**Turbomolecular vacuum pump for small research and process chambers**

**Who needs it and why**
- Laboratories and instrument builders who need clean high vacuum on a small chamber, with a small backing pump.
- The gas is clean and non-corrosive.

**Performance**
- Nitrogen pumping speed at the inlet: at least 180 L/s.
- Nitrogen compression: at least 10⁷.
- Works against a backing pressure of 200 Pa.
- Full speed within 80 s of starting.
- Runs at any mounting angle.
- Inlet flange baked at up to 100 °C.
- At least 15,000 running hours between services.
- If the rotor breaks at full speed, no fragment leaves the pump.

**Size and mass**
- Height: at most 220 mm below the chamber flange.
- Below the inlet, nothing but hoses, cable and their connectors outside the flange's outline.
- Mass: at most 5.5 kg, because it hangs from the chamber.

**What it connects to**
- Chamber: JIS B 2290 VG100 flange, 185 mm across, eight 12 mm holes on 160 mm, seal groove 120 to 130 mm across and 3 mm deep.
- Backing line: KF25 flange end, 40 mm across.
- Existing controller: three phases, up to 1,000 Hz, 58 V and 3.5 A, plus one thermistor input. Its cable ends in an eight-contact bayonet plug, shell size 12.
- Cooling water: 1 L/min at 3 bar, G1/8 fittings.
- Dry gas for venting, and nitrogen to shield the bearings: M6 fittings.

**Making it**
- 1,000 pumps a year.
- The maker is a precision machining shop with five-axis milling. Its lathes have no face-grooving tool, so grooves in flat faces have to be milled.

---

## What the brief fixes

The controller sets the speed. A two-pole motor at 1,000 Hz turns at 60,000 rpm; a four-pole one would reach only half that. The flange sets the diameter, since the blades can be little wider than its opening. A 104 mm rotor has a tip speed of π × 0.104 × 1,000 = 327 m/s, against about 470 m/s for the mean speed of nitrogen molecules.

With a 44 mm hub, the top blades sweep π(5.2² − 2.2²) = 70 cm². Nitrogen arrives at 11.8 L/s per cm², or about 820 L/s, so 180 L/s means keeping 22% of it.

The backing pressure is the hard part. At 200 Pa a molecule travels about 0.03 mm between collisions, while the passages between blades are millimetres wide. Blades alone stop working there.

## Choosing the layout

| Question | Option | Verdict |
|---|---|---|
| Compressing to 200 Pa | More blade rows | Loses: the gas is too dense for them |
| | Smooth drum in a grooved ring, below the blades | Chosen: shares the rotor and drags dense gas along |
| Motor position | Below the rotor | Loses: 136 mm of cover, base and motor, a 112 mm rotor and 10 mm of inlet make 258 mm |
| | Inside the hollow rotor | Chosen: 200 mm in all |
| Bearings | Oil-fed | Loses: a reservoir doesn't suit every angle |
| | Actively controlled magnetic | Loses: the controller has no outputs for it |
| | Greased ceramic-ball | Chosen |
| Rotor and stators | Stacked rotor discs, whole stator rings | Loses: each disc's fit could shift and upset the balance |
| | One-piece rotor, split stators | Chosen |

The balance grade explains the last choice. G2.5 at this speed allows the mass centre to lie 2.5 / 6,283 = 0.0004 mm off the axis.

## Blades, drum and stress

There are eight rotor rows with seven stator rows between them. The upper blades are long and steep, up to 40°, for speed; the lower five rows are short and set at 20°, for compression. Axial gaps are about 1 mm, or 1.3 mm above the two taller stators, and the tip gap is 0.7 mm.

Below them, an 80 mm drum runs in a ring with eighteen left-handed grooves that step from 3 to 1.5 mm deep. The radial gap is 0.5 mm, of which the hot, spinning drum takes an estimated 0.15 mm.

The 2.5 mm drum wall carries ρv² = 2,810 × 243² = 166 MPa. The bell above it also holds the blades, and I estimate 210 MPa there. Forged 7075-T6 yields at about 420 MPa when cold, so half is in reserve; a hot rotor has less. How much, with creep and the notches at blade roots and screw holes, has to be worked out before release.

## Holding the rotor at any angle

The bearings sit 96.5 mm apart, with the drum between them. A spring pushes the lower outer ring upward: 3.33 N/mm × 12 mm = 40 N. The rotating parts weigh about 7 N, so the upper bearing keeps about 33 N upright and gets 47 N inverted. The lower ring slides in its holder as the shaft grows.

Each holder floats in two O-rings, squeezed 10%, which damp vibration. It meets its bore after 0.1 mm, so the drum can't move sideways much further than that. Metal stops limit axial movement to 0.2 mm up and 0.3 mm down, which leaves about 0.7 mm between blades.

## Joining the rotor to its shaft

A 12 mm steel pilot enters the aluminium rotor with 0.036 mm interference on the diameter. Speed and heat take 0.024 mm of that at the pilot's tip, so it stays tight. Four M4 screws carry the drive. The space behind the pilot is vented through the shaft, and these screws are vented too.

## Clamping the stators

Each stator half lies in a 0.4 mm recess, and spacer rings nest above it. The casing's shoulder presses on the top ring. Its rim stays 0.5 mm off the housing below, so eight M3 screws at 0.6 N m squeeze the stack with about 8 kN (0.6 / (0.2 × 0.003) = 1 kN each).

## Motor, heat and gas ports

At 0.05 N m, and with an estimated inertia of 5.2 × 10⁻⁴ kg m², run-up takes 5.2 × 10⁻⁴ × 6,283 / 0.05 = 65 s. The motor stands in the backing vacuum, so no shaft seal is needed. Heat passes through the motor housing and base to a water-drilled cover. About 30 W of heat warms 1 L/min by 0.4 K.

Purge nitrogen enters the motor room and leaves by three holes round the upper bearing, which keeps process gas off the grease. Vent gas enters on the backing side.

## Materials and processes

| Pieces | Material | Process | What it asks of the shape |
|---|---|---|---|
| Rotor | 7075-T6 | Forge, turn, five-axis mill, balance | Cutter room between blades, 1 mm root fillets |
| Casing | 6061-T6 | Forge, turn, mill | Bore and shoulder in one chucking; inlet groove milled, then polished along its length |
| Base, motor housing, cover, retainer | 6061-T6; cover anodised | Turn, mill, drill | Round internal corners |
| Middle housing, spacers, drag stator | 6061-T6 | Turn; drill or cut grooves | Steps cut together; grooves open at both ends |
| Stator halves | 5052-H32, 0.5 and 0.8 mm | Lance, bend and blank in a die | One thickness, webs, bend reliefs |
| Shaft | 17-4PH | Turn, broach, harden, grind | Stepped seats |
| Holders, spring cup, nut, port plugs | 303 | Turn, the nut from hexagon bar; grind the holders' bores; mill the plugs' slots | Lead-in chamfers |
| Magnet hub; sleeve | 430; titanium grade 5 | Turn; grind the sleeve's bore | Plain steps |
| Motor core; winding | NO20 steel; copper | Stamp and stack; wind | Open slots |
| Preload spring | 304 | Coil | Closed ends |
| Outlet clamp | 7075-T6, anodised | Saw and mill an extrusion | One section |

At 14 halves a pump, 14,000 a year justify stamping dies; milling would mean cutting 228,000 vanes one by one.

Bought parts are the bearings, samarium-cobalt magnet, thermistor, hermetic socket, O-rings, KF25 blank and centring ring, water plug, wiring parts, screws and washers.

## Order of assembly

1. Shrink the wound core into its housing. Add the thermistor, upper bearing and retainer, and screw the unit into the base.
2. Wire the socket; fit the middle housing and drag stator.
3. Cool the shaft, warm the rotor, join and balance them, and lower them through the upper bearing.
4. From below, add the magnet, lower bearing, nut, spring cup, spring and cover.
5. Slide stator halves in sideways, with a spacer over each pair, then fit the casing.
6. Close the ports, run in, trim the balance with set screws at both ends of the rotor, and leak test.

## Check against the brief

- **Speed, 180 L/s:** to be tested. The estimate is 220 L/s, good to perhaps 15%, so 187 L/s at worst.
- **Compression, 10⁷:** to be tested; estimated at 4 × 10⁸.
- **Backing pressure, 200 Pa:** to be tested.
- **Run-up, 80 s:** to be tested; 65 s estimated without drag, for which 80 s leaves 0.009 N m.
- **Any angle:** preload holds upright and inverted; running to be tested. On its side the rotor's 7 N rests on the O-rings, whose sag within the 0.1 mm still needs a sum.
- **Bake, 100 °C:** to be tested. The core's fit keeps about half its 0.04 mm radial interference, but the rotor must also stay under 120 °C, and its temperature isn't calculated yet.
- **Service interval, 15,000 h:** to be tested; the greased bearings set it.
- **Fragments:** not met yet, as they could leave by the inlet; to be tested once it has a screen. Spacers and casing are meant to stop them together. The stack has no key and should slip below 500 N m, before the casing screws yield at 640 N m; both are estimates. The inlet is open upward: it has a seat for a screen, but no screen is in the model yet. One that stops fragments must be designed, and its loss of speed counted.
- **Height:** met, 200 mm against 220 mm.
- **Outline:** met by the pump itself. The outlet bolts reach 79 mm from the axis; the flange reaches 92.5 mm.
- **Mass, 5.5 kg:** met by calculation at 4.6 kg. I aimed for 4.2 kg, and this is at the edge of the tenth I allowed.
- **Connections:** met for the chamber, water and gas. The controller's plug fits, but the buyer must still confirm its pin order and thermistor type. The inlet flange is 2 mm thicker than the standard's, so its bolts must be 2 mm longer. The KF25 line fits, but only with the pump's own four-bolt clamp. The buyer hasn't agreed to either departure yet.
- **Face grooves:** met; they are milled.
- **Volume, 1,000 a year:** to be tested in production.

The thin stators are the main weak spot. They are estimated to yield at 75 to 100 mbar across a row, so a sudden inrush of air at speed can wreck the pump. It has to be vented through its port. One question is unsettled: I have to ask the buyer whether an inrush can be ruled out, and if not, the stators need thicker sheet.

design.py (build123d, millimetres) builds the pieces and their assembly, and ends with product, the parts list, where each made piece names the folder of its shop programs. Its other words: bodies: what moves as one, the first standing still; joins: how the copies of a body hold; joints: a tree, each at 0 in the pose drawn; after: joints that move first; flexible: thin and springy; springs: their two ends; order: each copy with the way it comes from, and how far; show: about six seconds of the product at work; along: threaded on before the wire is fixed; in_place: wound, tied or threaded where it sits; yearly: how many are made in a year; spec: the ratings, loads, sizes and flows of such a product; harnesses: wires and cables with their ends, holds and runs, cut to length. Part 1 of 2:

FILE: design.py
"""Compound turbomolecular pump, 220 L/s: eight blade rows and a drag drum on greased ball bearings."""
from collections import namedtuple
from itertools import accumulate
from math import cos, radians, sin, tan

from build123d import *


# Threads (pitch, tap drill, clearance hole) and fasteners
G18 = 9.728  # G1/8 pipe thread
PITCH = {2: 0.4, 3: 0.5, 4: 0.7, 5: 0.8, 6: 1, 8: 0.75, G18: 0.907}
CORE = {2: 1.6, 3: 2.5, 4: 3.3, 5: 4.2, 6: 5, 8: 7.2, G18: 8.8}
CLEAR = {3: 3.4, 4: 4.5, 5: 5.5, 6: 6.6}
HEAD = {3: (5.5, 2.5), 4: (7, 3), 5: (8.5, 4)}  # across, key
WASHER = {3: (5.6, 1), 4: (7, 1.2), 5: (8.8, 1.6), 6: (9.9, 1.6)}  # across, thick

# Fits on the radius, edges and O-ring grooves
PLAY, SLIP, CLOSE, FINE_EDGE, EDGE, LEAD_IN = 0.05, 0.02, 0.005, 0.3, 0.5, 0.8
PILOT_TIGHT = 0.018  # ground to suit the rotor's bore; full speed and 120 C take 0.012 of it at the pilot's tip
SLEEVE_TIGHT, CORE_TIGHT = 0.02, 0.04  # a bake takes 0.02 from the core's fit
SPIGOT_H, RECESS_H, SEAL_AT = 6.5, 7, 2
CORD, GROOVE_DEPTH, GROOVE_W = 2, 1.5, 2.7
FINE_CORD, FINE_DEPTH, FINE_W = 1.5, 1.15, 2

# Cover
BODY_R, COVER_W, COVER_H, COVER_BOLT_R = 65, 108, 18, 60
NOTCH_AT, NOTCH_H, NOTCH_R = 36, 7, 6.5
COVER_SPIGOT_R, DISH_R, DISH_Z, SPRING_SEAT_R, SPRING_Z = 48, 44.5, 14, 13.25, 6
WATER_D, WATER_Z, WATER_AT, WATER_TAP, WATER_PLUG_L = 7, 8, 24, 10, 8  # U-shaped channel
WATER_DEPTH = COVER_W / 2 + WATER_AT + 2

# Base; heights from its underside
BASE_H, SOCKET_FLAT, OUTLET_FLAT = 56, 60, 57
FLOOR_Z, PLENUM_R, MIDDLE_SPIGOT_R, REGISTER_H = 22, 49, 50, 2.5
SOCKET_Z, SOCKET_PITCH, SOCKET_W, SOCKET_T, BARREL_R, SOCKET_L = 36, 20.6, 26.2, 2.8, 9.5, 15.5  # MIL-DTL-26482 shell 12
SOCKET_HOLE_R, SOCKET_SEAL_R, PIN_CIRCLE_R, CUP_L = 8, 9, 3.5, 12
PORT_ANGLE, VENT_Z, PURGE_Z, SPOT_AT, SPOT_R = 215, 41, 11, 64, 6.5
PLUG_R, PLUG_H, SLOT_W, SLOT_DEPTH = 6, 3.5, 1.6, 1.6
PLUG_L, PLUG_RUN_OUT, PLUG_SEAL_R, PLUG_RELIEF = 9, 1.5, 5, (CLEAR[6], 2.5)
PURGE_D, PURGE_DOWN_R, PURGE_UP_R = 3, 40, 18.5
PORT_DEPTH = SPOT_AT - PURGE_DOWN_R + 2
EARTH_R, EARTH_ANGLE, CLIP_BOLT_R, CLIP_REACH, CLIP_BORE_R, CLIP_T, CLIP_W = 41.5, 70, 38.5, 6.5, 1.75, 0.5, 7
TAP_DEPTH = {"joint": 8, "cover": 9, "socket": 6.5, "outlet": 8.5, "port": 11, "floor": 10, "retainer": 6.5, "rotor": 9, "trim": 6}

# Outlet: an ISO 2861 KF25 seat in the wall; the slotted four-bolt clamp drops over the neck of the backing line's KF25 end
OUTLET_Z, OUTLET_BOLTS, CLAMP_W, CLAMP_H, CLAMP_LEG, CLAMP_T, CLAMP_R = 24, (43, 30), 58, 46, 10.5, 3.5, 1.5
KF_R, KF_RIM, KF_TAPER, KF_NECK_R, KF_BORE_R, KF_RECESS_R, KF_RECESS_H = 20, 3, 15, 14, 12, 13.1, 2.5
KF_WEB, KF_LIP_R, KF_LIP_H, KF_CORD = 3.9, 13, 2, 5
OUTLET_END, CLAW_R, CLAW_T = 36, 14.25, 4.5
KF_RISE = (KF_R - KF_NECK_R) * tan(radians(KF_TAPER))
CLAMP_AT = KF_WEB + KF_RIM + CLAW_T

# Middle housing
MIDDLE_H, FOOT_T, HEAD_T, NECK_R, NECK_FILLET, FOOT_BOLT_R, RIM_BOLT_R = 33, 8, 4, 50.5, 3, 58.5, 61
SEAM = 0.5  # stays open at any tolerance, so that the casing's screws, at 0.6 N m, squeeze the stator stack
# The stack has no key: in a crash it slips on this housing at under 500 N m, and the screws yield at 640
SLEEVE_R, GUSSET = 46, 3

# Casing; the inlet is JIS B 2290 VG100, but 2 thicker
CASING_H, RIM_H, WAIST_R, WAIST_H, TUBE_R, RIM_FILLET = 93, 15, 59.5, 39.5, 58, 2
FLANGE_R, FLANGE_T, INLET_R, INLET_BOLT_R, INLET_HOLE = 92.5, 14, 50.5, 80, 12
VG_GROOVE, VG_DEPTH = (60, 65), 3
SCREEN_R, SCREEN_DEPTH = 51.5, 3  # seat of the optional inlet screen
STACK_R, FUNNEL = 56, (1, 4)  # the inlet widens to the blade tips between these heights over the stack

# At 60,000 rpm the tips run at 327 m/s, and the rows pump an estimated 220 L/s of nitrogen.
# The bell bears 210 MPa, and the hot drum grows 0.15 into its gap.
# Rotor, from the drum's rim upward
Row = namedtuple("Row", "height root count angle")
ROWS = [Row(3, 40, 30, 20)] * 5 + [Row(4, 36, 24, 25), Row(5, 22, 20, 30), Row(6, 22, 24, 40)]
TIP_R, BLADE_T, BLADE_LAND, BLADE_GAP, ROOT_FILLET, ROOT_SINK = 52, 0.8, 0.3, 1, 1, 0.1
DRUM_R, DRUM_WALL, DRUM_H, BELL_R, BELL_H = 40, 2.5, 38, 32, 74
PILOT_R, PILOT_H, ROTOR_BOLT_R = 6, 16, 11
# The finished pump is trimmed at speed to G2.5 (0.28 g mm) with set screws in two planes: the rotor's top and the shaft nut
ROTOR_TRIM_R, NUT_TRIM_R, TRIM_L = 14, 6, 3

# Stators, spacers and drag grooves
Stator = namedtuple("Stator", "height bore root vanes angle sheet web step")  # vanes in one half; step: of the ring under it
LOWER_STATOR, LOWER_STATORS = Stator(3, 37, 39.5, 18, 20, 0.5, 1.2, 54.8), 5
UPPER_STATOR, UPPER_STATORS = Stator(7.5, 23, 25, 12, 35, 0.8, 1.5, 55.1), 2  # no lower spacer goes over this step
SHEET_PLAY, BEND_K, RELIEF_D, END_SPOKE = 0.1, 0.38, 1, 3  # the end spoke in degrees
SPACER_BORE_R, STATOR_R, STATOR_SEAT, NEST, NEST_PLAY = 52.7, 54.3, 0.4, 1, 0.2
DRAG_GAP, DRAG_L, DRAG_STARTS, DRAG_LEAD, DRAG_W = 0.5, 37, 18, 100, 4
DRAG_DEPTHS, DRAG_STEP_Z = (1.5, 3), 20
DRAG_MOUTH = 25  # the bore's ends are countersunk at this slope, so that the lands don't end in feather edges
STATORS = [LOWER_STATOR] * LOWER_STATORS + [UPPER_STATOR] * UPPER_STATORS
ROW_Z = list(accumulate((row.height + stator.height + 2 * BLADE_GAP for row, stator in zip(ROWS, STATORS)), initial=DRUM_H))

# Motor housing and motor
TOWER_R, TOWER_H, TOWER_NECK_R, TOWER_NECK_Z = 25, 93, 23, 75
TOWER_FLANGE_R, TOWER_FLANGE_T, TOWER_BOLT_R = 34, 4, 30
CORE_R, CORE_BORE_R, CORE_H, CORE_AT = 22, 10.5, 24, 34
SLOTS, SLOT_RADII, TOOTH_W, SLOT_MOUTH, LINER = 6, (12, 18), 4.5, 2, 0.25
COIL_R, COIL_END, COIL_ROOM_R, COIL_ROOM_H = 19.5, 12, 21, 14  # copper fills 44% of the end turns
TOWER_ROOF = TOWER_H - CORE_AT - CORE_H - COIL_ROOM_H
HUB_R, HUB_END_R = 7, 6  # the clamped hub stiffens the shaft, so that it whirls a fifth or more above full speed
MAGNET_R, CAN_R, CAN_LIP, COLLAR_H = 9, 9.8, 1, 3
RPM, VOLTS, AMPS = 60000, 58, 3.5  # 0.05 N m, which runs the rotor up in 65 s
GROMMET_R, GROMMET_BORE_R, GROMMET_LIP = 4, 1.5, 1.2
SENSOR_R, SENSOR_L, SENSOR_HOLE, SENSOR_DEPTH, SENSOR_AT, LEAD_ANGLE = 1.5, 10, 3.1, 9, 78, 90
LEAD_R, TIE_AT, TIE_W, TIE_T, TIE_HEAD = 0.9, (36, 66), 2.5, 0.9, 3.5

# Bearings (bore, outside, width), their mounts and the shaft
UPPER_BEARING, LOWER_BEARING = (10, 22, 6), (8, 22, 7)
FIXED_SEAT_R, SLIDING_SEAT_R = UPPER_BEARING[1] / 2 - CLOSE, LOWER_BEARING[1] / 2 + CLOSE  # ground to M5 and G5
SEAT_R, FLOAT, HOLDER_H, LIP_R, LIP_H = 15, 0.1, 11, 9.5, 2.8
# The dampers are squeezed 10%; PFPE grease fills the gap between them and leads the bearing's heat out, 0.3 W/K
DAMPER_R, DAMPER_STRETCH, DAMPER_AT, STOP_R, END_FLOAT = 13.65, 0.15, (1.5, 7.5), 12, 0.5
CUSHION_R, LIFT, DROP = 12, 0.2, 0.3  # a gust or knock moves the rotor so far up or down, then it meets a metal stop
RETAINER_T, RETAINER_BOLT_R = 3, 19
SHAFT_R, SHOULDER_R, SHAFT_FLANGE_R, SHAFT_FLANGE_T, THREAD_L = 4.5, 6.5, 15.5, 5, 11
KEY_FLATS, KEY_DEPTH, KEY_HOLE, KEY_MOUTH_R = 4, 4.5, (4.1, 6), 2.5
VENT_BORE, VENT_DEPTH, SCREW_VENT = 3, 28, 1
NUT_FLATS, NUT_H, NOSE_R, NOSE_H = 15, 10, 5.75, 1.5
CUP_R, CUP_SEAT = 14.5, 4
SPRING_R, SPRING_WIRE, SPRING_COILS, SPRING_FREE = 13, 2, 3, 29

# Heights above the floor
BASE_Z = COVER_H
TOWER_Z = BASE_Z + FLOOR_Z
MIDDLE_Z = BASE_Z + BASE_H
CASING_Z = MIDDLE_Z + MIDDLE_H
TOP_Z = CASING_Z + CASING_H
CORE_Z = TOWER_Z + CORE_AT
RETAINER_Z = TOWER_Z + TOWER_H
SHAFT_Z = RETAINER_Z - (LIFT + LIP_H)
UPPER_HOLDER_Z = RETAINER_Z - LIFT - HOLDER_H
LOWER_HOLDER_Z = BASE_Z + RECESS_H
LOWER_BEARING_Z = LOWER_HOLDER_Z + (HOLDER_H - LOWER_BEARING[2]) / 2
SPRING_L = LOWER_BEARING_Z - CUP_SEAT - SPRING_Z
UPPER_BEARING_Z = SHAFT_Z - UPPER_BEARING[2]
HUB_Z = LOWER_BEARING_Z + LOWER_BEARING[2]
COLLAR_Z = CORE_Z - CAN_LIP - COLLAR_H
ROTOR_Z = MIDDLE_Z + 4
DRAG_Z = ROTOR_Z + DRUM_H - BLADE_GAP - DRAG_L
STATOR_Z = [ROTOR_Z + z + row.height + BLADE_GAP for z, row in zip(ROW_Z, ROWS[:-1])]
STACK_TOP_Z = 2 * STATOR_Z[-1] - STATOR_Z[-2] + STATOR_SEAT

# Steps of the shaft (radius, from, to), measured from its bearing shoulder
SHAFT_HEAD = ROTOR_Z + BELL_H - SHAFT_Z
SHAFT_END = LOWER_BEARING_Z - THREAD_L - SHAFT_Z
HUB_SEAT = (HUB_Z + EDGE - SHAFT_Z, EDGE - UPPER_BEARING[2])
JOURNALS = [(LOWER_BEARING[0] / 2, SHAFT_END, HUB_SEAT[0]), (SHAFT_R - CLOSE, *HUB_SEAT), (UPPER_BEARING[0] / 2, HUB_SEAT[1], 0),
            (PILOT_R + PILOT_TIGHT, SHAFT_HEAD, SHAFT_HEAD + PILOT_H)]


def polar(r, angle, z=0):
    return (r * cos(radians(angle)), r * sin(radians(angle)), z)


def bolt_circle(r, count, z, start=0, facing=1):
    """Mouths of evenly spaced holes that face up (1) or down (-1)."""
    return [Plane(polar(r, start + 360 * k / count, z), z_dir=(0, 0, facing)).location for k in range(count)]


def side(r, angle, z):
    """A place on the wall: its z points outward and its y up."""
    return Plane(polar(r, angle, z), x_dir=polar(1, angle + 90), z_dir=polar(1, angle)).location


def corners(face, w, h):
    return [face * Pos(x * w / 2, y * h / 2) for x, y in ((1, 1), (-1, 1), (-1, -1), (1, -1))]


# Faces and hole patterns, each in its own piece
SOCKET_FACE, OUTLET_FACE = side(SOCKET_FLAT, 180, SOCKET_Z), side(OUTLET_FLAT, 0, OUTLET_Z)
PORT_FACES = [side(SPOT_AT, PORT_ANGLE, z) for z in (VENT_Z, PURGE_Z)]
SOCKET_TAPS, OUTLET_TAPS = corners(SOCKET_FACE, SOCKET_PITCH, SOCKET_PITCH), corners(OUTLET_FACE, *OUTLET_BOLTS)
FOOT_TAPS = bolt_circle(FOOT_BOLT_R, 8, BASE_H, 22.5)
COVER_TAPS = bolt_circle(COVER_BOLT_R, 4, 0, 45, -1)
TOWER_TAPS = bolt_circle(TOWER_BOLT_R, 4, FLOOR_Z, 45)
EARTH_TAP, CLIP_TAP = Pos(polar(EARTH_R, EARTH_ANGLE, FLOOR_Z)), Pos(-CLIP_BOLT_R, 0, FLOOR_Z)
FLOOR_TAPS = [*TOWER_TAPS, EARTH_TAP, CLIP_TAP]
PURGE_DOWN, PURGE_UP = (bolt_circle(r, 1, RECESS_H, PORT_ANGLE, -1)[0] for r in (PURGE_DOWN_R, PURGE_UP_R))
RIM_TAPS = bolt_circle(RIM_BOLT_R, 8, 0, 0, -1)
INLET_HOLES = bolt_circle(INLET_BOLT_R, 8, CASING_H, 22.5)
RETAINER_TAPS, BYPASSES = (bolt_circle(RETAINER_BOLT_R, 3, TOWER_H, start) for start in (0, 60))
RETAINER_HOLES = bolt_circle(RETAINER_BOLT_R, 6, RETAINER_T)
ROTOR_TAPS = bolt_circle(ROTOR_BOLT_R, 4, BELL_H, 45, -1)
ROTOR_TRIMS, NUT_TRIMS = bolt_circle(ROTOR_TRIM_R, 12, ROW_Z[-1] + ROWS[-1].height), bolt_circle(NUT_TRIM_R, 6, -NUT_H, 0, -1)
KEY_FACE, CROSS_VENT_FACE = Pos(0, 0, SHAFT_END) * Rot(180, 0, 0), side(SHOULDER_R, 0, SHAFT_HEAD + PILOT_H - VENT_DEPTH + VENT_BORE)
GROMMET_FACE, SENSOR_FACE = side(TOWER_R, LEAD_ANGLE, SOCKET_Z - FLOOR_Z), side(TOWER_NECK_R, LEAD_ANGLE, SENSOR_AT)
WATER_PORTS = [side(COVER_W / 2, angle, WATER_Z) * Pos(x, 0) for angle, x in ((0, -WATER_AT), (0, WATER_AT), (90, WATER_AT))]
CUT = Mode.SUBTRACT


def revolved(*points, mode=Mode.ADD):
    with BuildSketch(Plane.XZ) as profile:
        Polygon(*points, align=None)
    revolve(profile.sketch, Axis.Z, mode=mode)


def ring(inner, outer, low, high, mode=Mode.ADD):
    revolved((inner, low), (outer, low), (outer, high), (inner, high), mode=mode)


def circles(body, *places):
    """The round edges at these (radius, height)."""
    return [e for e in body.edges().filter_by(GeomType.CIRCLE)
            if any(abs(e.radius - r) + (e.arc_center - (0, 0, z)).length < 1e-4 for r, z in places)]


def holes(mouths, d, depth, above=0):
    with Locations(*[mouth * Pos(0, 0, (above - depth) / 2) for mouth in mouths]):
        Cylinder(d / 2, depth + above, mode=CUT)


def drilled_depth(size, depth):
    return depth + 2 * PITCH[size]


def tapped(mouths, size, depth, drilled=None):
    holes(mouths, size, depth)
    holes(mouths, CORE[size], drilled or drilled_depth(size, depth))


def raised(mouths, z):
    return [Pos(0, 0, z) * mouth for mouth in mouths]


def blade_row(row):
    """Flat blades, filleted to the rim of their hub; the upper edges lead as the rotor turns anticlockwise."""
    lean = radians(row.angle)
    bow = row.root / cos(lean) ** 2  # the hub's radius in the plane of a blade
    width = (row.height - 2 * BLADE_LAND) / tan(lean) + BLADE_T / sin(lean)
    with BuildPart() as plate:
        ring(bow - 2, bow, -ROOT_FILLET - EDGE, ROOT_FILLET + EDGE)
        ring(bow, bow + TIP_R, -BLADE_T / 2, BLADE_T / 2)
        fillet(circles(plate, (bow, -BLADE_T / 2), (bow, BLADE_T / 2)), ROOT_FILLET)
    with BuildPart() as blade:
        add(Pos(row.root - ROOT_SINK - bow, 0, row.height / 2) * Rot(row.angle, 0, 180) * plate.part)
        Box(2 * TIP_R, width, row.height, align=(Align.MIN, Align.CENTER, Align.MIN), mode=Mode.INTERSECT)
        ring(row.root - EDGE, TIP_R, -1, row.height + 1, Mode.INTERSECT)
    with BuildPart() as body:
        ring(row.root - 1, row.root, 0, row.height)
        with PolarLocations(0, row.count):
            add(blade.part)
    return body.part


def make_casing():
    under, shoulder = CASING_H - FLANGE_T, STACK_TOP_Z - CASING_Z
    with BuildPart() as body:
        revolved((STACK_R, 0), (BODY_R, 0), (BODY_R, RIM_H), (WAIST_R, RIM_H), (WAIST_R, WAIST_H),
                 (TUBE_R, WAIST_H + WAIST_R - TUBE_R), (TUBE_R, under), (FLANGE_R, under), (FLANGE_R, CASING_H),
                 (INLET_R, CASING_H), (INLET_R, shoulder + FUNNEL[1]), (SPACER_BORE_R, shoulder + FUNNEL[0]),
                 (SPACER_BORE_R, shoulder), (STACK_R, shoulder))
        fillet(circles(body, (WAIST_R, RIM_H), (TUBE_R, under)), RIM_FILLET)
        chamfer(circles(body, (FLANGE_R, under), (FLANGE_R, CASING_H), (BODY_R, RIM_H)), EDGE)
        chamfer(circles(body, (STACK_R, 0)), LEAD_IN)
        ring(0, SCREEN_R, CASING_H - SCREEN_DEPTH, CASING_H, CUT)
        chamfer(circles(body, (SCREEN_R, CASING_H)), FINE_EDGE)
        ring(*VG_GROOVE, CASING_H - VG_DEPTH, CASING_H, CUT)
        holes(INLET_HOLES, INLET_HOLE, FLANGE_T)
        tapped(RIM_TAPS, 3, TAP_DEPTH["joint"])
    return body.part


def make_middle_housing():
    head, top = MIDDLE_H - SEAM, MIDDLE_H + SPIGOT_H
    with BuildPart() as body:
        ring(SLEEVE_R, BODY_R, 0, head)
        ring(SLEEVE_R, MIDDLE_SPIGOT_R - PLAY, -SPIGOT_H, 0)
        ring(SLEEVE_R, STACK_R - PLAY, head, top)
        ring(0, SLEEVE_R + EDGE, -SPIGOT_H, FOOT_T, CUT)
        ring(NECK_R, BODY_R, FOOT_T, head - HEAD_T, CUT)
        fillet(circles(body, (NECK_R, FOOT_T), (NECK_R, head - HEAD_T)), NECK_FILLET)
        chamfer(circles(body, (MIDDLE_SPIGOT_R - PLAY, -SPIGOT_H), (STACK_R - PLAY, top),
                        (BODY_R, FOOT_T), (BODY_R, head - HEAD_T)), EDGE)
        chamfer(circles(body, (SLEEVE_R, top)), GUSSET + EDGE)
        ring(MIDDLE_SPIGOT_R - GROOVE_DEPTH, BODY_R, -SEAL_AT - GROOVE_W, -SEAL_AT, CUT)
        ring(STACK_R - GROOVE_DEPTH, BODY_R, MIDDLE_H + SEAL_AT, MIDDLE_H + SEAL_AT + GROOVE_W, CUT)
        holes(raised(FOOT_TAPS, FOOT_T - BASE_H), CLEAR[3], FOOT_T)
        holes(raised(RIM_TAPS, head - HEAD_T), CLEAR[3], HEAD_T)
    return body.part


def make_base():
    with BuildPart() as body:
        ring(STOP_R, BODY_R, 0, BASE_H)
        ring(0, SEAT_R, 0, RECESS_H + HOLDER_H + END_FLOAT, CUT)
        ring(0, COVER_SPIGOT_R, 0, RECESS_H, CUT)
        for r, z in (TOWER_R, FLOOR_Z - REGISTER_H), (PLENUM_R, FLOOR_Z), (MIDDLE_SPIGOT_R, BASE_H - RECESS_H):
            ring(0, r, z, BASE_H, CUT)
        chamfer(circles(body, (BODY_R, 0), (BODY_R, BASE_H)), EDGE)
        chamfer(circles(body, (COVER_SPIGOT_R, 0), (SEAT_R, RECESS_H), (MIDDLE_SPIGOT_R, BASE_H)), LEAD_IN)
        with Locations(SOCKET_FACE, OUTLET_FACE):
            Box(2 * BODY_R, 2 * BASE_H, BODY_R, align=(Align.CENTER, Align.CENTER, Align.MIN), mode=CUT)
        # KF25 outlet port
        holes([OUTLET_FACE], 2 * KF_BORE_R, OUTLET_FLAT - OUTLET_END)
        holes([OUTLET_FACE], 2 * KF_RECESS_R, KF_RECESS_H)
        tapped(OUTLET_TAPS, 6, TAP_DEPTH["outlet"])
        # Socket
        holes([SOCKET_FACE], 2 * SOCKET_HOLE_R, SOCKET_FLAT - PLENUM_R + 2)
        with BuildSketch(SOCKET_FACE):
            Circle(SOCKET_SEAL_R + FINE_W)
            Circle(SOCKET_SEAL_R, mode=CUT)
        extrude(amount=-FINE_DEPTH, mode=CUT)
        tapped(SOCKET_TAPS, 3, TAP_DEPTH["socket"])
        # The vent opens into the plenum; purge gas goes under the floor, then up into the motor room
        holes(PORT_FACES, 2 * SPOT_R, 0, above=BODY_R - SPOT_AT + 1)
        holes(PORT_FACES, 2 * PLUG_SEAL_R, FINE_DEPTH)
        holes(PORT_FACES, *PLUG_RELIEF)
        tapped(PORT_FACES, 6, TAP_DEPTH["port"], PORT_DEPTH)
        holes([PURGE_DOWN], PURGE_D, PURGE_Z - RECESS_H)
        holes([PURGE_UP], PURGE_D, FLOOR_Z - RECESS_H)
        tapped(FOOT_TAPS, 3, TAP_DEPTH["joint"])
        tapped(COVER_TAPS, 5, TAP_DEPTH["cover"])
        # Holes in the floor are drilled through, so that they trap no gas
        tapped(FLOOR_TAPS, 4, TAP_DEPTH["floor"], FLOOR_Z - RECESS_H)
    return body.part


def make_cover():
    top = COVER_H + SPIGOT_H
    with BuildPart() as body:
        with BuildSketch():
            Circle(BODY_R)
            Rectangle(COVER_W, COVER_W, mode=Mode.INTERSECT)
        extrude(amount=COVER_H)
        ring(0, COVER_SPIGOT_R - PLAY, COVER_H, top)
        chamfer(circles(body, (COVER_SPIGOT_R - PLAY, top)), EDGE)
        ring(COVER_SPIGOT_R - GROOVE_DEPTH, BODY_R, COVER_H + SEAL_AT, COVER_H + SEAL_AT + GROOVE_W, CUT)
        ring(0, DISH_R, DISH_Z, top, CUT)
        ring(0, SPRING_SEAT_R, SPRING_Z, top, CUT)
        with BuildSketch():
            with GridLocations(4 * NOTCH_AT, 4 * NOTCH_AT, 2, 2):
                RectangleRounded(2 * NOTCH_AT, 2 * NOTCH_AT, NOTCH_R)
        extrude(amount=NOTCH_H, mode=CUT)
        holes(COVER_TAPS, CLEAR[5], COVER_H)
        tapped(WATER_PORTS, G18, WATER_TAP)
        holes(WATER_PORTS, WATER_D, WATER_DEPTH)
    return body.part


def make_rotor_blank():
    """The rotor as turned: a disc stands where each blade row will be."""
    top, bore, waist = ROW_Z[-1] + ROWS[-1].height, DRUM_R - DRUM_WALL, ROWS[LOWER_STATORS].root
    with BuildPart() as body:
        ring(0, DRUM_R, 0, DRUM_H)
        ring(0, waist, DRUM_H, ROW_Z[LOWER_STATORS])
        ring(0, ROWS[-1].root, ROW_Z[LOWER_STATORS], top)
        for row, z in zip(ROWS, ROW_Z):
            ring(0, TIP_R, z, z + row.height)
        revolved((0, 0), (bore, 0), (bore, DRUM_H - bore + BELL_R), (BELL_R, DRUM_H), (BELL_R, BELL_H), (0, BELL_H), mode=CUT)
        fillet(circles(body, (BELL_R, BELL_H)), GUSSET)
        ring(0, PILOT_R, BELL_H, BELL_H + PILOT_H + 2, CUT)
        chamfer(circles(body, (DRUM_R, 0), (bore, 0), (PILOT_R, BELL_H)), EDGE)
    return body.part


def make_rotor():
    bladed = {row: blade_row(row) for row in set(ROWS)}
    with BuildPart() as body:
        add(make_rotor_blank())
        tapped(ROTOR_TAPS, 4, TAP_DEPTH["rotor"])
        tapped(ROTOR_TRIMS, 2, TAP_DEPTH["trim"])
        for row, z in zip(ROWS, ROW_Z):
            ring(row.root - 1, TIP_R, z, z + row.height, CUT)
        add([Pos(0, 0, z) * bladed[row] for row, z in zip(ROWS, ROW_Z)])
    return body.part


def vane_pitch(stator):
    return (180 - 2 * END_SPOKE) / stator.vanes


def vane_angles(stator):
    return [90 - END_SPOKE - k * vane_pitch(stator) for k in range(stator.vanes)]


def bend_allowance(stator):
    return radians(stator.angle) * (1 + BEND_K) * stator.sheet  # bent round one thickness


def vane_window(stator):
    """The flat of a vane: its bend begins on the x axis, and it ends a web short of the next one."""
    pitch = radians(vane_pitch(stator))
    return [(stator.root, 0), *[(x, stator.web - x * tan(pitch)) for x in (stator.root, TIP_R * cos(pitch))], (TIP_R, 0)]


def bend_line(stator):
    return [(x, -bend_allowance(stator) / 2) for x in (stator.root, TIP_R)]


def stator_half(stator):
    """Its vanes are lanced and bent up to lean against the rotor's blades."""
    window, hinge = vane_window(stator), Axis((0, 0, 2 * stator.sheet), (-1, 0, 0))
    with BuildPart() as leaf:
        with BuildSketch(Pos(0, bend_allowance(stator))):
            Polygon(*window, align=None)
            with Locations(*bend_line(stator)):
                Circle(RELIEF_D / 2, mode=CUT)
        extrude(amount=stator.sheet)
        split(bisect_by=Plane.XZ)
    with BuildPart() as vane:
        revolve(leaf.faces().sort_by(Axis.Y)[-1], hinge, stator.angle)
        add(leaf.part.rotate(hinge, stator.angle))
    places = [Rot(0, 0, angle) for angle in vane_angles(stator)]
    with BuildPart() as body:
        with BuildSketch():
            Circle(STATOR_R - SHEET_PLAY)
            Circle(stator.bore, mode=CUT)
            split(bisect_by=Plane.YZ)
            with Locations(*places):
                Polygon(*window, align=None, mode=CUT)
                with Locations(*bend_line(stator)):
                    Circle(RELIEF_D / 2, mode=CUT)
        extrude(amount=stator.sheet)
        with Locations(*places):
            add(vane.part)
    return body.part


def make_lower_stator():
    return stator_half(LOWER_STATOR)


def make_upper_stator():
    return stator_half(UPPER_STATOR)


def spacer_height(level):
    return STATOR_Z[level + 1] - STATOR_Z[level] - STATORS[level].sheet


def stator_seat(body, stator, z):
    """A recess that locates the two halves, and round it the step that centres the next ring."""
    shoulder = z - NEST - NEST_PLAY
    ring(0, STATOR_R, z, z + STATOR_SEAT, CUT)
    ring(stator.step, STACK_R, shoulder, z + STATOR_SEAT, CUT)
    chamfer(circles(body, (stator.step, z + STATOR_SEAT), (STACK_R - PLAY, shoulder)), FINE_EDGE)


def spacer(level, vents=()):
    """It stands on the rim of that stator, and its skirt centres on the ring below."""
    height, skirt, nest = spacer_height(level), -STATORS[level].sheet - NEST, STATORS[level].step + PLAY
    with BuildPart() as body:
        ring(SPACER_BORE_R, STACK_R - PLAY, skirt, height + STATOR_SEAT)
        ring(0, nest, skirt, 0, CUT)
        chamfer(circles(body, (nest, skirt)), FINE_EDGE)
        stator_seat(body, STATORS[level + 1], height)
        if vents:
            holes(vents, PURGE_D, STACK_R - TIP_R)
    return body.part


SPACER_VENT = side(STACK_R, 90, spacer_height(LOWER_STATORS - 1) / 2)  # empties the room behind the stack


def make_lower_spacer():
    return spacer(0)


def make_vented_spacer():
    return spacer(LOWER_STATORS - 1, [SPACER_VENT])


def make_upper_spacer():
    return spacer(LOWER_STATORS)


def make_drag_blank():
    """The drag stator before its grooves are cut."""
    bore, seat, top = DRUM_R + DRAG_GAP, CASING_Z + SPIGOT_H - DRAG_Z, STATOR_Z[0] - DRAG_Z
    with BuildPart() as body:
        ring(bore, SLEEVE_R - SLIP, 0, seat)
        ring(bore, STACK_R - PLAY, seat, top + STATOR_SEAT)
        chamfer(circles(body, (SLEEVE_R - SLIP, seat)), GUSSET)
        chamfer(circles(body, (SLEEVE_R - SLIP, 0)), EDGE)
        stator_seat(body, LOWER_STATOR, top)
        ring(0, SPACER_BORE_R, DRAG_L, top, CUT)
        for z, inward, depth in zip((0, DRAG_L), (1, -1), DRAG_DEPTHS):
            width = depth + FINE_EDGE
            revolved((bore, z), (bore + width, z), (bore, z + inward * width * tan(radians(DRAG_MOUTH))), mode=CUT)
    return body.part


def make_drag_stator():
    shallow, deep = (DRUM_R + DRAG_GAP + depth for depth in DRAG_DEPTHS)
    with BuildPart() as groove:
        with BuildLine():
            Helix(DRAG_LEAD, DRAG_L + 3 * DRAG_W, DRUM_R, center=(0, 0, -2 * DRAG_W), lefthand=True)
        with BuildSketch(Plane.XZ):
            with Locations((DRUM_R, -2 * DRAG_W)):
                Rectangle(SLEEVE_R - DRUM_R, DRAG_W, align=Align.MIN)
        sweep(is_frenet=True)
        revolved((0, -1), (shallow, -1), (shallow, DRAG_STEP_Z), (deep, DRAG_STEP_Z), (deep, DRAG_L + 1), (0, DRAG_L + 1),
                 mode=Mode.INTERSECT)
    with BuildPart() as body:
        add(make_drag_blank())
        with PolarLocations(0, DRAG_STARTS):
            add(groove.part, mode=CUT)
    return body.part


def make_motor_housing():
    foot, shoulder = EDGE - REGISTER_H, CORE_AT + CORE_H
    with BuildPart() as body:
        ring(STOP_R, TOWER_R - SLIP, foot, 0)
        ring(STOP_R, TOWER_FLANGE_R, 0, TOWER_FLANGE_T)
        ring(STOP_R, TOWER_R, TOWER_FLANGE_T, TOWER_NECK_Z)
        ring(STOP_R, TOWER_NECK_R, TOWER_NECK_Z, TOWER_H)
        ring(0, CORE_R, foot, shoulder, CUT)
        ring(0, COIL_ROOM_R, shoulder, shoulder + COIL_ROOM_H, CUT)
        ring(0, SEAT_R, UPPER_HOLDER_Z - END_FLOAT - TOWER_Z, TOWER_H, CUT)
        chamfer(circles(body, (TOWER_R - SLIP, foot), (CORE_R, foot)), EDGE)
        chamfer(circles(body, (SEAT_R, TOWER_H), (TOWER_R, TOWER_NECK_Z)), LEAD_IN)
        holes(raised(TOWER_TAPS, TOWER_FLANGE_T - FLOOR_Z), CLEAR[4], TOWER_FLANGE_T)
        # These open into the coil room: the tapped holes trap no gas, and purge and vent gas go round the bearing
        tapped(RETAINER_TAPS, 3, TAP_DEPTH["retainer"], TOWER_ROOF)
        holes(BYPASSES, PURGE_D, TOWER_ROOF)
        holes([GROMMET_FACE], 2 * GROMMET_R, TOWER_R - CORE_R + 1)
        holes([SENSOR_FACE], SENSOR_HOLE, SENSOR_DEPTH)
    return body.part


def bearing_holder(seat, lip=0):
    outer = SEAT_R - FLOAT
    with BuildPart() as body:
        ring(LIP_R, outer, 0, HOLDER_H)
        ring(0, seat, 0, HOLDER_H - lip, CUT)
        chamfer(circles(body, (outer, 0), (outer, HOLDER_H), (seat, 0)), EDGE)
        for z in DAMPER_AT:
            ring(DAMPER_R, SEAT_R, z, z + FINE_W, CUT)
    return body.part


def make_upper_bearing_holder():
    """The preload goes from the outer ring through the lip and the cushion O-ring to the retainer."""
    return bearing_holder(FIXED_SEAT_R, LIP_H)


def make_lower_bearing_holder():
    """The outer ring slides in its greased bore, so the spring need not move the dampers."""
    return bearing_holder(SLIDING_SEAT_R)


def make_spring_cup():
    """Its nose passes the spring's force to the lower outer ring; its skirt lands on the cover and stops the rotor's drop."""
    nose, shoulder, skirt = LOWER_BEARING[1] / 2 - PLAY, LOWER_HOLDER_Z - END_FLOAT - LOWER_BEARING_Z, DISH_Z + DROP - LOWER_BEARING_Z
    with BuildPart() as body:
        ring(LIP_R, nose, shoulder, 0)
        ring(LIP_R, CUP_R, skirt, shoulder)
        ring(0, SPRING_SEAT_R, skirt, -CUP_SEAT, CUT)
        chamfer(circles(body, (nose, 0), (SPRING_SEAT_R, skirt)), FINE_EDGE)
    return body.part


def make_retainer():
    with BuildPart() as body:
        ring(SHOULDER_R + EDGE, TOWER_NECK_R, 0, RETAINER_T)
        ring(0, CUSHION_R + FINE_CORD, 0, FINE_DEPTH, CUT)
        chamfer(circles(body, (TOWER_NECK_R, RETAINER_T)), EDGE)
        holes(RETAINER_HOLES, CLEAR[3], RETAINER_T)
    return body.part


def make_shaft():
    under = SHAFT_HEAD - SHAFT_FLANGE_T
    with BuildPart() as body:
        ring(0, SHOULDER_R, 0, under)
        ring(0, SHAFT_FLANGE_R, under, SHAFT_HEAD)
        for r, low, high in JOURNALS:
            ring(0, r, low, high)
        chamfer(circles(body, JOURNALS[0][:2], JOURNALS[-1][::2]), EDGE)
        holes(raised(ROTOR_TAPS, under - BELL_H), CLEAR[4], SHAFT_FLANGE_T)
        # The room behind the pilot is vented into the bell
        holes([Pos(0, 0, SHAFT_HEAD + PILOT_H)], VENT_BORE, VENT_DEPTH)
        holes([CROSS_VENT_FACE], VENT_BORE, 2 * SHOULDER_R + 1, above=1)
        # A hexagon key holds the shaft while its nut is turned; the socket's mouth is a 60 degree centre
        holes([KEY_FACE], *KEY_HOLE)
        revolved((0, SHAFT_END), (KEY_MOUTH_R, SHAFT_END), (0, SHAFT_END + KEY_MOUTH_R / tan(radians(30))), mode=CUT)
        with BuildSketch(KEY_FACE):
            RegularPolygon(KEY_FLATS / 2, 6, major_radius=False)
        extrude(amount=-KEY_DEPTH, mode=CUT)
    return body.part


def make_magnet_hub():
    """Clamped between the inner rings by the nut; its faces carry twenty times the motor's torque."""
    length, collar = UPPER_BEARING_Z - HUB_Z, COLLAR_Z - HUB_Z
    with BuildPart() as body:
        ring(SHAFT_R, HUB_R, 0, length)
        ring(SHAFT_R, CAN_R, collar, collar + COLLAR_H)
        chamfer(circles(body, (HUB_R, 0), (HUB_R, length)), HUB_R - HUB_END_R)
        chamfer(circles(body, (SHAFT_R, length)), EDGE)
    return body.part


def tube(inner, outer, length):
    with BuildPart() as body:
        ring(inner, outer, 0, length)
    return body.part


def make_magnet_sleeve():
    """Its lip is caught between the magnet and the hub's collar."""
    with BuildPart() as body:
        ring(MAGNET_R - SLEEVE_TIGHT, CAN_R, 0, CORE_H)
        ring(HUB_R + EDGE, CAN_R, -CAN_LIP, 0)
    return body.part


def make_preload_spring():
    return tube(SPRING_R - SPRING_WIRE, SPRING_R, SPRING_L)


def make_shaft_nut():
    """Tightened to 3 N m on thread locker; the motor's drive tends to tighten it."""
    with BuildPart() as body:
        with BuildSketch(Plane.XY.offset(-NUT_H)):
            RegularPolygon(NUT_FLATS / 2, 6, major_radius=False)
        extrude(amount=NUT_H - NOSE_H)
        ring(0, NOSE_R, -NOSE_H, 0)
        holes([Pos()], 8, NUT_H)
        holes([Pos()], 2 * SHAFT_R, NOSE_H)
        tapped(NUT_TRIMS, 2, TAP_DEPTH["trim"])
    return body.part


def slot_sketch(inset):
    with BuildSketch() as slots:
        Circle(SLOT_RADII[1] - inset)
        Circle(SLOT_RADII[0] + inset, mode=CUT)
        with PolarLocations(CORE_R / 2, SLOTS):
            Rectangle(CORE_R, TOOTH_W + 2 * inset, mode=CUT)
    return slots.sketch


def make_motor_core():
    slots = slot_sketch(0)
    with BuildPart() as body:
        with BuildSketch():
            Circle(CORE_R + CORE_TIGHT)
            Circle(CORE_BORE_R, mode=CUT)
            add(slots, mode=CUT)
            with PolarLocations(CORE_BORE_R, SLOTS, 180 / SLOTS):
                Rectangle(TOOTH_W, SLOT_MOUTH, mode=CUT)
        extrude(amount=CORE_H)
    return body.part


def make_motor_winding():
    slots = slot_sketch(LINER)
    with BuildPart() as body:
        extrude(slots, CORE_H)
        for z in -COIL_END, CORE_H:
            ring(SLOT_RADII[0], COIL_R, z, z + COIL_END)
    return body.part


def make_port_plug():
    with BuildPart() as body:
        ring(0, PLUG_R, 0, PLUG_H)
        ring(0, 3, -PLUG_L, 0)
        chamfer(circles(body, (PLUG_R, PLUG_H), (3, -PLUG_L)), LEAD_IN)
        with Locations((0, 0, PLUG_H)):
            Box(SLOT_W, 2 * PLUG_R, 2 * SLOT_DEPTH, mode=CUT)
    return body.part


def clamp_section():
    with BuildSketch() as channel:
        Rectangle(CLAMP_W, CLAMP_LEG, align=(Align.CENTER, Align.MAX))
        fillet(channel.vertices().group_by(Axis.Y)[-1], CLAMP_R)
        with Locations((0, -CLAW_T)):
            Rectangle(CLAMP_W - 2 * CLAMP_T, CLAMP_LEG, align=(Align.CENTER, Align.MAX), mode=CUT)
    return channel.sketch


def make_outlet_clamp():
    """Its cone bears on the flange's back out to the rim, close to the bolts, which take 1 N m."""
    channel = Plane.XZ * clamp_section()
    with BuildPart() as body:
        extrude(channel, CLAMP_H / 2, both=True)
        with BuildSketch():
            SlotCenterPoint((0, -CLAMP_H / 2), (0, 0), 2 * CLAW_R)  # open downward
        extrude(amount=-CLAW_T, mode=CUT)
        revolved((KF_NECK_R, -CLAW_T), (KF_R, -CLAW_T), (KF_NECK_R, KF_RISE - CLAW_T), mode=CUT)
        holes(corners(Pos(), *OUTLET_BOLTS), CLEAR[6], CLAW_T)
    return body.part


# Bought parts
def keyed(r, low, high, key, depth):
    """A round head with a hexagon socket."""
    ring(0, r, low, high)
    with BuildSketch(Plane.XY.offset(high)) as hexagon:
        RegularPolygon(key / 2, 6, major_radius=False)
    extrude(hexagon.sketch, -depth, mode=CUT)


def cap_screw(size, length, vent=0):
    across, key = HEAD[size]
    with BuildPart() as body:
        keyed(across / 2, 0, size, key, 0.55 * size)
        ring(0, size / 2, -length, 0)
        chamfer(circles(body, (across / 2, size), (size / 2, -length)), size / 10)
        if vent:
            ring(0, vent / 2, -length, size, CUT)
    return body.part


def make_trim_screw():
    """Balancing sets the places and lengths of these; a pinched thread keeps each where it is put."""
    with BuildPart() as body:
        keyed(1, -TRIM_L, 0, 0.9, 1.2)
        ring(0, 0.25, -TRIM_L, 0, CUT)
        chamfer(circles(body, (1, -TRIM_L)), 0.25)
    return body.part


def make_outlet_bolt():
    with BuildPart() as body:
        with BuildSketch():
            RegularPolygon(5, 6, major_radius=False)
        extrude(amount=4)
        revolved((0, 0), (6, 0), (6, 3.3), (4.8, 4), (0, 4), mode=Mode.INTERSECT)
        ring(0, 3, -20, 0)
    return body.part


def make_water_plug():
    with BuildPart() as body:
        keyed(G18 / 2, -WATER_PLUG_L, 0, 5, 4)
    return body.part


def lock_washer(size):
    # Pressed flat, and without its slit
    return tube(size / 2 + 0.05, WASHER[size][0] / 2, WASHER[size][1])


def o_ring(inner, cord):
    return Torus(inner + cord / 2, cord / 2)


def bearing_rings(bore, outside, width):
    # Without balls, cage and shields
    land = bore / 2 + 0.16 * (outside - bore)
    for inner, outer, seat in (bore / 2, land, bore / 2), (land + 0.25, outside / 2, outside / 2):
        with BuildPart() as body:
            ring(inner, outer, 0, width)
            chamfer(circles(body, (seat, 0), (seat, width)), 0.3)
        yield body.part


def make_centring_ring():
    with BuildPart() as body:
        ring(KF_BORE_R, KF_LIP_R, -KF_LIP_H, KF_WEB + KF_LIP_H)
        ring(KF_BORE_R, KF_NECK_R, 0, KF_WEB)
    return body.part


def make_outlet_blank():
    """It keeps the port clean until the pump is installed; the backing line's KF25 end then takes its place."""
    with BuildPart() as body:
        revolved((0, 0), (KF_R, 0), (KF_R, KF_RIM), (KF_NECK_R, KF_RIM + KF_RISE), (0, KF_RIM + KF_RISE))
        ring(0, KF_RECESS_R, 0, KF_RECESS_H, CUT)
    return body.part


def make_cable_clip():
    with BuildPart() as body:
        with BuildSketch(Plane.XZ):
            with Locations((-CLIP_REACH, 0)):
                Rectangle(CLIP_REACH + CLIP_W / 2, 2 * CLIP_T, align=Align.MIN)
            with Locations((-CLIP_REACH, CLIP_BORE_R + CLIP_T)):
                Circle(CLIP_BORE_R + CLIP_T)
                Circle(CLIP_BORE_R, mode=CUT)
        extrude(amount=CLIP_W / 2, both=True)
        ring(0, CLEAR[4] / 2, 0, 2 * CLIP_T, CUT)
    return body.part


def make_cable_tie():
    """Drawn tight round the motor housing and over the thermistor's leads."""
    with BuildPart() as body:
        with BuildSketch():
            Circle(TOWER_R + TIE_T)
            with Locations((0, TOWER_R + TIE_HEAD / 2)):
                Rectangle(TIE_HEAD, TIE_HEAD)
            with Locations((TOWER_R + LEAD_R, 0)):
                Circle(LEAD_R + TIE_T)
            with Locations((TOWER_R, 0)):
                SlotOverall(4 * LEAD_R, 2 * LEAD_R, mode=CUT)
            Circle(TOWER_R, mode=CUT)
        extrude(amount=TIE_W / 2, both=True)
    return body.part


def make_grommet():
    with BuildPart() as body:
        ring(GROMMET_BORE_R, GROMMET_R + GROMMET_LIP, 0, GROMMET_LIP)
        ring(GROMMET_BORE_R, GROMMET_R + 0.1, CORE_R - TOWER_R, 0)
    return body.part


def make_socket():
    with BuildPart() as body:
        with BuildSketch():
            RectangleRounded(SOCKET_W, SOCKET_W, (SOCKET_W - SOCKET_PITCH) / 2)
        extrude(amount=SOCKET_T)
        holes(corners(Pos(0, 0, SOCKET_T), SOCKET_PITCH, SOCKET_PITCH), CLEAR[3], SOCKET_T)
        ring(0, SOCKET_HOLE_R - EDGE, -CUP_L / 2, 0)
        ring(0, BARREL_R, 0, SOCKET_L)
        with Locations(*[side(BARREL_R, angle, SOCKET_L - 2.5) for angle in (30, 150, 270)]):
            Cylinder(1, 2.4)  # bayonet studs
        ring(0, BARREL_R - 1.2, SOCKET_T + 1, SOCKET_L, CUT)
        with Locations(*bolt_circle(PIN_CIRCLE_R, 6, -CUP_L), *bolt_circle(1.5, 2, -CUP_L, 90)):  # insert 12-8, two pins spare
            Cylinder(0.5, CUP_L + 9.5, align=(Align.CENTER, Align.CENTER, Align.MIN))
    return body.part


# Places in the pump
ON_BASE, ON_TOWER = Pos(0, 0, BASE_Z), Pos(0, 0, TOWER_Z)
SOCKET_AT, OUTLET_AT = ON_BASE * SOCKET_FACE, ON_BASE * OUTLET_FACE
PROBE_AT = ON_TOWER * SENSOR_FACE * Pos(0, 0, -SENSOR_DEPTH)
CLIP_AT = ON_BASE * CLIP_TAP
TRIMS_AT = raised(ROTOR_TRIMS[::6], ROTOR_Z) + raised(NUT_TRIMS[::3], LOWER_BEARING_Z)  # opposed pairs, the neutral setting
SEAL_MID = SEAL_AT + GROOVE_W / 2
LUG_T = 0.8  # the earth lead's ring terminal


def seats(taps, z, grip):
    """Where heads bear, a grip's length above tapped holes of the piece at height z."""
    return [mouth * Pos(0, 0, grip) for mouth in raised(taps, z)]

if __name__ == "__main__":
    lower_stator, upper_stator = make_lower_stator(), make_upper_stator()
    lower_spacer, upper_spacer = make_lower_spacer(), make_upper_spacer()
    trim_screw, tie, plug, bolt = make_trim_screw(), make_cable_tie(), make_port_plug(), make_outlet_bolt()
    upper_inner, upper_outer = bearing_rings(*UPPER_BEARING)
    lower_inner, lower_outer = bearing_rings(*LOWER_BEARING)
    damper, plug_seal = o_ring(DAMPER_R, FINE_CORD), o_ring(3, FINE_CORD)
    m3x8, m3x12, m3x16, m4x8, m4x12, m5x20 = (cap_screw(*size) for size in ((3, 8), (3, 12), (3, 16), (4, 8), (4, 12), (5, 20)))
    vented_m4x12 = cap_screw(4, 12, SCREW_VENT)
    washer = {size: lock_washer(size) for size in WASHER}
    spacer_at = [Pos(0, 0, z + stator.sheet) for z, stator in zip(STATOR_Z, STATORS)]
    assembly = Compound(children=[
        ON_BASE * make_base(),  # Base-1
        Pos() * make_cover(),  # Cover-1
        Pos(0, 0, MIDDLE_Z) * make_middle_housing(),  # Middle housing-1
        Pos(0, 0, CASING_Z) * make_casing(),  # Casing-1
        Pos(0, 0, DRAG_Z) * make_drag_stator(),  # Drag stator-1
        *[Pos(0, 0, z) * Rot(0, 0, a) * lower_stator for z in STATOR_Z[:LOWER_STATORS] for a in (0, 180)],  # Lower stator
        *[Pos(0, 0, z) * Rot(0, 0, a) * upper_stator for z in STATOR_Z[LOWER_STATORS:] for a in (0, 180)],  # Upper stator
        *[place * lower_spacer for place in spacer_at[:LOWER_STATORS - 1]],  # Lower spacer
        spacer_at[LOWER_STATORS - 1] * make_vented_spacer(),  # Vented spacer-1
        *[place * upper_spacer for place in spacer_at[LOWER_STATORS:]],  # Upper spacer
        Pos(0, 0, ROTOR_Z) * make_rotor(),  # Rotor-1
        Pos(0, 0, SHAFT_Z) * make_shaft(),  # Shaft-1
        Pos(0, 0, HUB_Z) * make_magnet_hub(),  # Magnet hub-1
        Pos(0, 0, CORE_Z) * tube(HUB_R + SLIP, MAGNET_R, CORE_H),  # Magnet-1
        Pos(0, 0, CORE_Z) * make_magnet_sleeve(),  # Magnet sleeve-1
        Pos(0, 0, LOWER_BEARING_Z) * make_shaft_nut(),  # Shaft nut-1
        Pos(0, 0, UPPER_BEARING_Z) * upper_inner,  # Upper bearing inner ring-1
        Pos(0, 0, UPPER_BEARING_Z) * upper_outer,  # Upper bearing outer ring-1
        Pos(0, 0, LOWER_BEARING_Z) * lower_inner,  # Lower bearing inner ring-1
        Pos(0, 0, LOWER_BEARING_Z) * lower_outer,  # Lower bearing outer ring-1
        *[place * trim_screw for place in TRIMS_AT],  # Trim screw
        Pos(0, 0, UPPER_HOLDER_Z) * make_upper_bearing_holder(),  # Upper bearing holder-1
        Pos(0, 0, LOWER_HOLDER_Z) * make_lower_bearing_holder(),  # Lower bearing holder-1
        *[Pos(0, 0, z + at + FINE_W / 2) * damper for z in (UPPER_HOLDER_Z, LOWER_HOLDER_Z) for at in DAMPER_AT],  # Damper O-ring
        Pos(0, 0, RETAINER_Z + (FINE_DEPTH - LIFT) / 2) * o_ring(CUSHION_R, FINE_CORD),  # Cushion O-ring-1
        Pos(0, 0, RETAINER_Z) * make_retainer(),  # Retainer-1
        Pos(0, 0, LOWER_BEARING_Z) * make_spring_cup(),  # Spring cup-1
        Pos(0, 0, SPRING_Z) * make_preload_spring(),  # Preload spring-1
        ON_TOWER * make_motor_housing(),  # Motor housing-1
        Pos(0, 0, CORE_Z) * make_motor_core(),  # Motor core-1
        Pos(0, 0, CORE_Z) * make_motor_winding(),  # Motor winding-1
        PROBE_AT * tube(0, SENSOR_R, SENSOR_L),  # Thermistor-1
        ON_TOWER * GROMMET_FACE * make_grommet(),  # Grommet-1
        *[ON_TOWER * Pos(0, 0, z) * Rot(0, 0, LEAD_ANGLE) * tie for z in TIE_AT],  # Cable tie
        SOCKET_AT * make_socket(),  # Socket-1
        *[ON_BASE * face * plug for face in PORT_FACES],  # Port plug
        OUTLET_AT * make_centring_ring(),  # Centring ring-1
        OUTLET_AT * Pos(0, 0, KF_WEB) * make_outlet_blank(),  # Outlet blank-1
        OUTLET_AT * Pos(0, 0, CLAMP_AT) * make_outlet_clamp(),  # Outlet clamp-1
        WATER_PORTS[-1] * make_water_plug(),  # Water plug-1
        Pos(0, 0, BASE_Z + SEAL_MID) * o_ring(COVER_SPIGOT_R - GROOVE_DEPTH, CORD),  # Cover O-ring-1
        Pos(0, 0, MIDDLE_Z - SEAL_MID) * o_ring(MIDDLE_SPIGOT_R - GROOVE_DEPTH, CORD),  # Base O-ring-1
        Pos(0, 0, CASING_Z + SEAL_MID) * o_ring(STACK_R - GROOVE_DEPTH, CORD),  # Casing O-ring-1
        SOCKET_AT * Pos(0, 0, -FINE_DEPTH / 2) * o_ring(SOCKET_SEAL_R, FINE_CORD),  # Socket O-ring-1
        OUTLET_AT * Pos(0, 0, KF_WEB / 2) * o_ring(KF_NECK_R, KF_CORD),  # Outlet O-ring-1
        *[place * plug_seal for place in seats(PORT_FACES, BASE_Z, -FINE_DEPTH / 2)],  # Plug O-ring
        *[place * washer[3] for place in seats(FOOT_TAPS, BASE_Z, FOOT_T)],  # Housing washer
        *[place * m3x16 for place in seats(FOOT_TAPS, BASE_Z, FOOT_T + WASHER[3][1])],  # Housing screw
        *[place * washer[3] for place in seats(RIM_TAPS, CASING_Z, SEAM + HEAD_T)],  # Casing washer
        *[place * m3x12 for place in seats(RIM_TAPS, CASING_Z, SEAM + HEAD_T + WASHER[3][1])],  # Casing screw
        *[place * washer[5] for place in seats(COVER_TAPS, BASE_Z, COVER_H - NOTCH_H)],  # Cover washer
        *[place * m5x20 for place in seats(COVER_TAPS, BASE_Z, COVER_H - NOTCH_H + WASHER[5][1])],  # Cover screw
        *[place * washer[6] for place in seats(OUTLET_TAPS, BASE_Z, CLAMP_AT)],  # Outlet washer
        *[place * bolt for place in seats(OUTLET_TAPS, BASE_Z, CLAMP_AT + WASHER[6][1])],  # Outlet bolt
        *[place * washer[3] for place in seats(SOCKET_TAPS, BASE_Z, SOCKET_T)],  # Socket washer
        *[place * m3x8 for place in seats(SOCKET_TAPS, BASE_Z, SOCKET_T + WASHER[3][1])],  # Socket screw
        *[place * washer[4] for place in seats(TOWER_TAPS, BASE_Z, TOWER_FLANGE_T)],  # Motor washer
        *[place * m4x12 for place in seats(TOWER_TAPS, BASE_Z, TOWER_FLANGE_T + WASHER[4][1])],  # Motor screw
        *[place * washer[3] for place in seats(RETAINER_TAPS, TOWER_Z, RETAINER_T)],  # Retainer washer
        *[place * m3x8 for place in seats(RETAINER_TAPS, TOWER_Z, RETAINER_T + WASHER[3][1])],  # Retainer screw
        *[place * washer[4] for place in seats(ROTOR_TAPS, ROTOR_Z, SHAFT_FLANGE_T)],  # Rotor washer
        *[place * vented_m4x12 for place in seats(ROTOR_TAPS, ROTOR_Z, SHAFT_FLANGE_T + WASHER[4][1])],  # Rotor screw
        ON_BASE * EARTH_TAP * Pos(0, 0, LUG_T) * washer[4],  # Earth washer-1
        ON_BASE * EARTH_TAP * Pos(0, 0, LUG_T + WASHER[4][1]) * m4x8,  # Earth screw-1
        CLIP_AT * make_cable_clip(),  # Cable clip-1
        CLIP_AT * Pos(0, 0, 2 * CLIP_T) * washer[4],  # Clip washer-1
        CLIP_AT * Pos(0, 0, 2 * CLIP_T + WASHER[4][1]) * m4x8,  # Clip screw-1
    ])


def made(folder, material="aluminium 6061-T6", finish="aluminium", **more):
    return {"folder": folder, "material": material, "finish": finish, **more}


def stainless(name, **more):
    return {"bought": name, "material": "stainless steel 304", "finish": "stainless steel", **more}


def fkm(inner, cord):
    return {"bought": f"ORING {2 * inner:g}x{cord:g} with a film of PFPE vacuum grease", "material": "rubber FKM", "finish": "black rubber"}


def spindle_bearing(number, bore, outside, width):
    return {"bought": f"hybrid angular-contact ball bearing {number} C/HC P4, {bore} x {outside} x {width}, 15 degrees, shielded, "
                      "silicon nitride balls, PAI cage, PFPE vacuum grease, 90000 rpm", "material": "stainless steel 440C", "finish": "steel"}


def thread(male, size, mouth, length):
    return {"male": male, "d": size, "pitch": PITCH[size], "from": mouth.position, "to": (mouth * Pos(0, 0, -length)).position}


def copies(name, count, first=1):
    return [f"{name}-{k}" for k in range(first, first + count)]


def put(names, way, travel):
    return {"put": [names] if isinstance(names, str) else names, "from": way, "travel": travel}


def under_rim(name, taps, lift):
    """These go sideways into the neck, then along their holes; the screws take a short-arm key."""
    return [{"put": [copy], "path": [[0, 0, lift], [tap.position.X / 2, tap.position.Y / 2, 0]]}
            for copy, tap in zip(copies(name, len(taps)), taps)]


def laid_in(half, travel):
    """A stator half goes sideways between two blade rows, then down into its recess."""
    return {"put": [half], "path": [[0, 0, STATOR_SEAT + SHEET_PLAY], [travel, 0, 0]]}
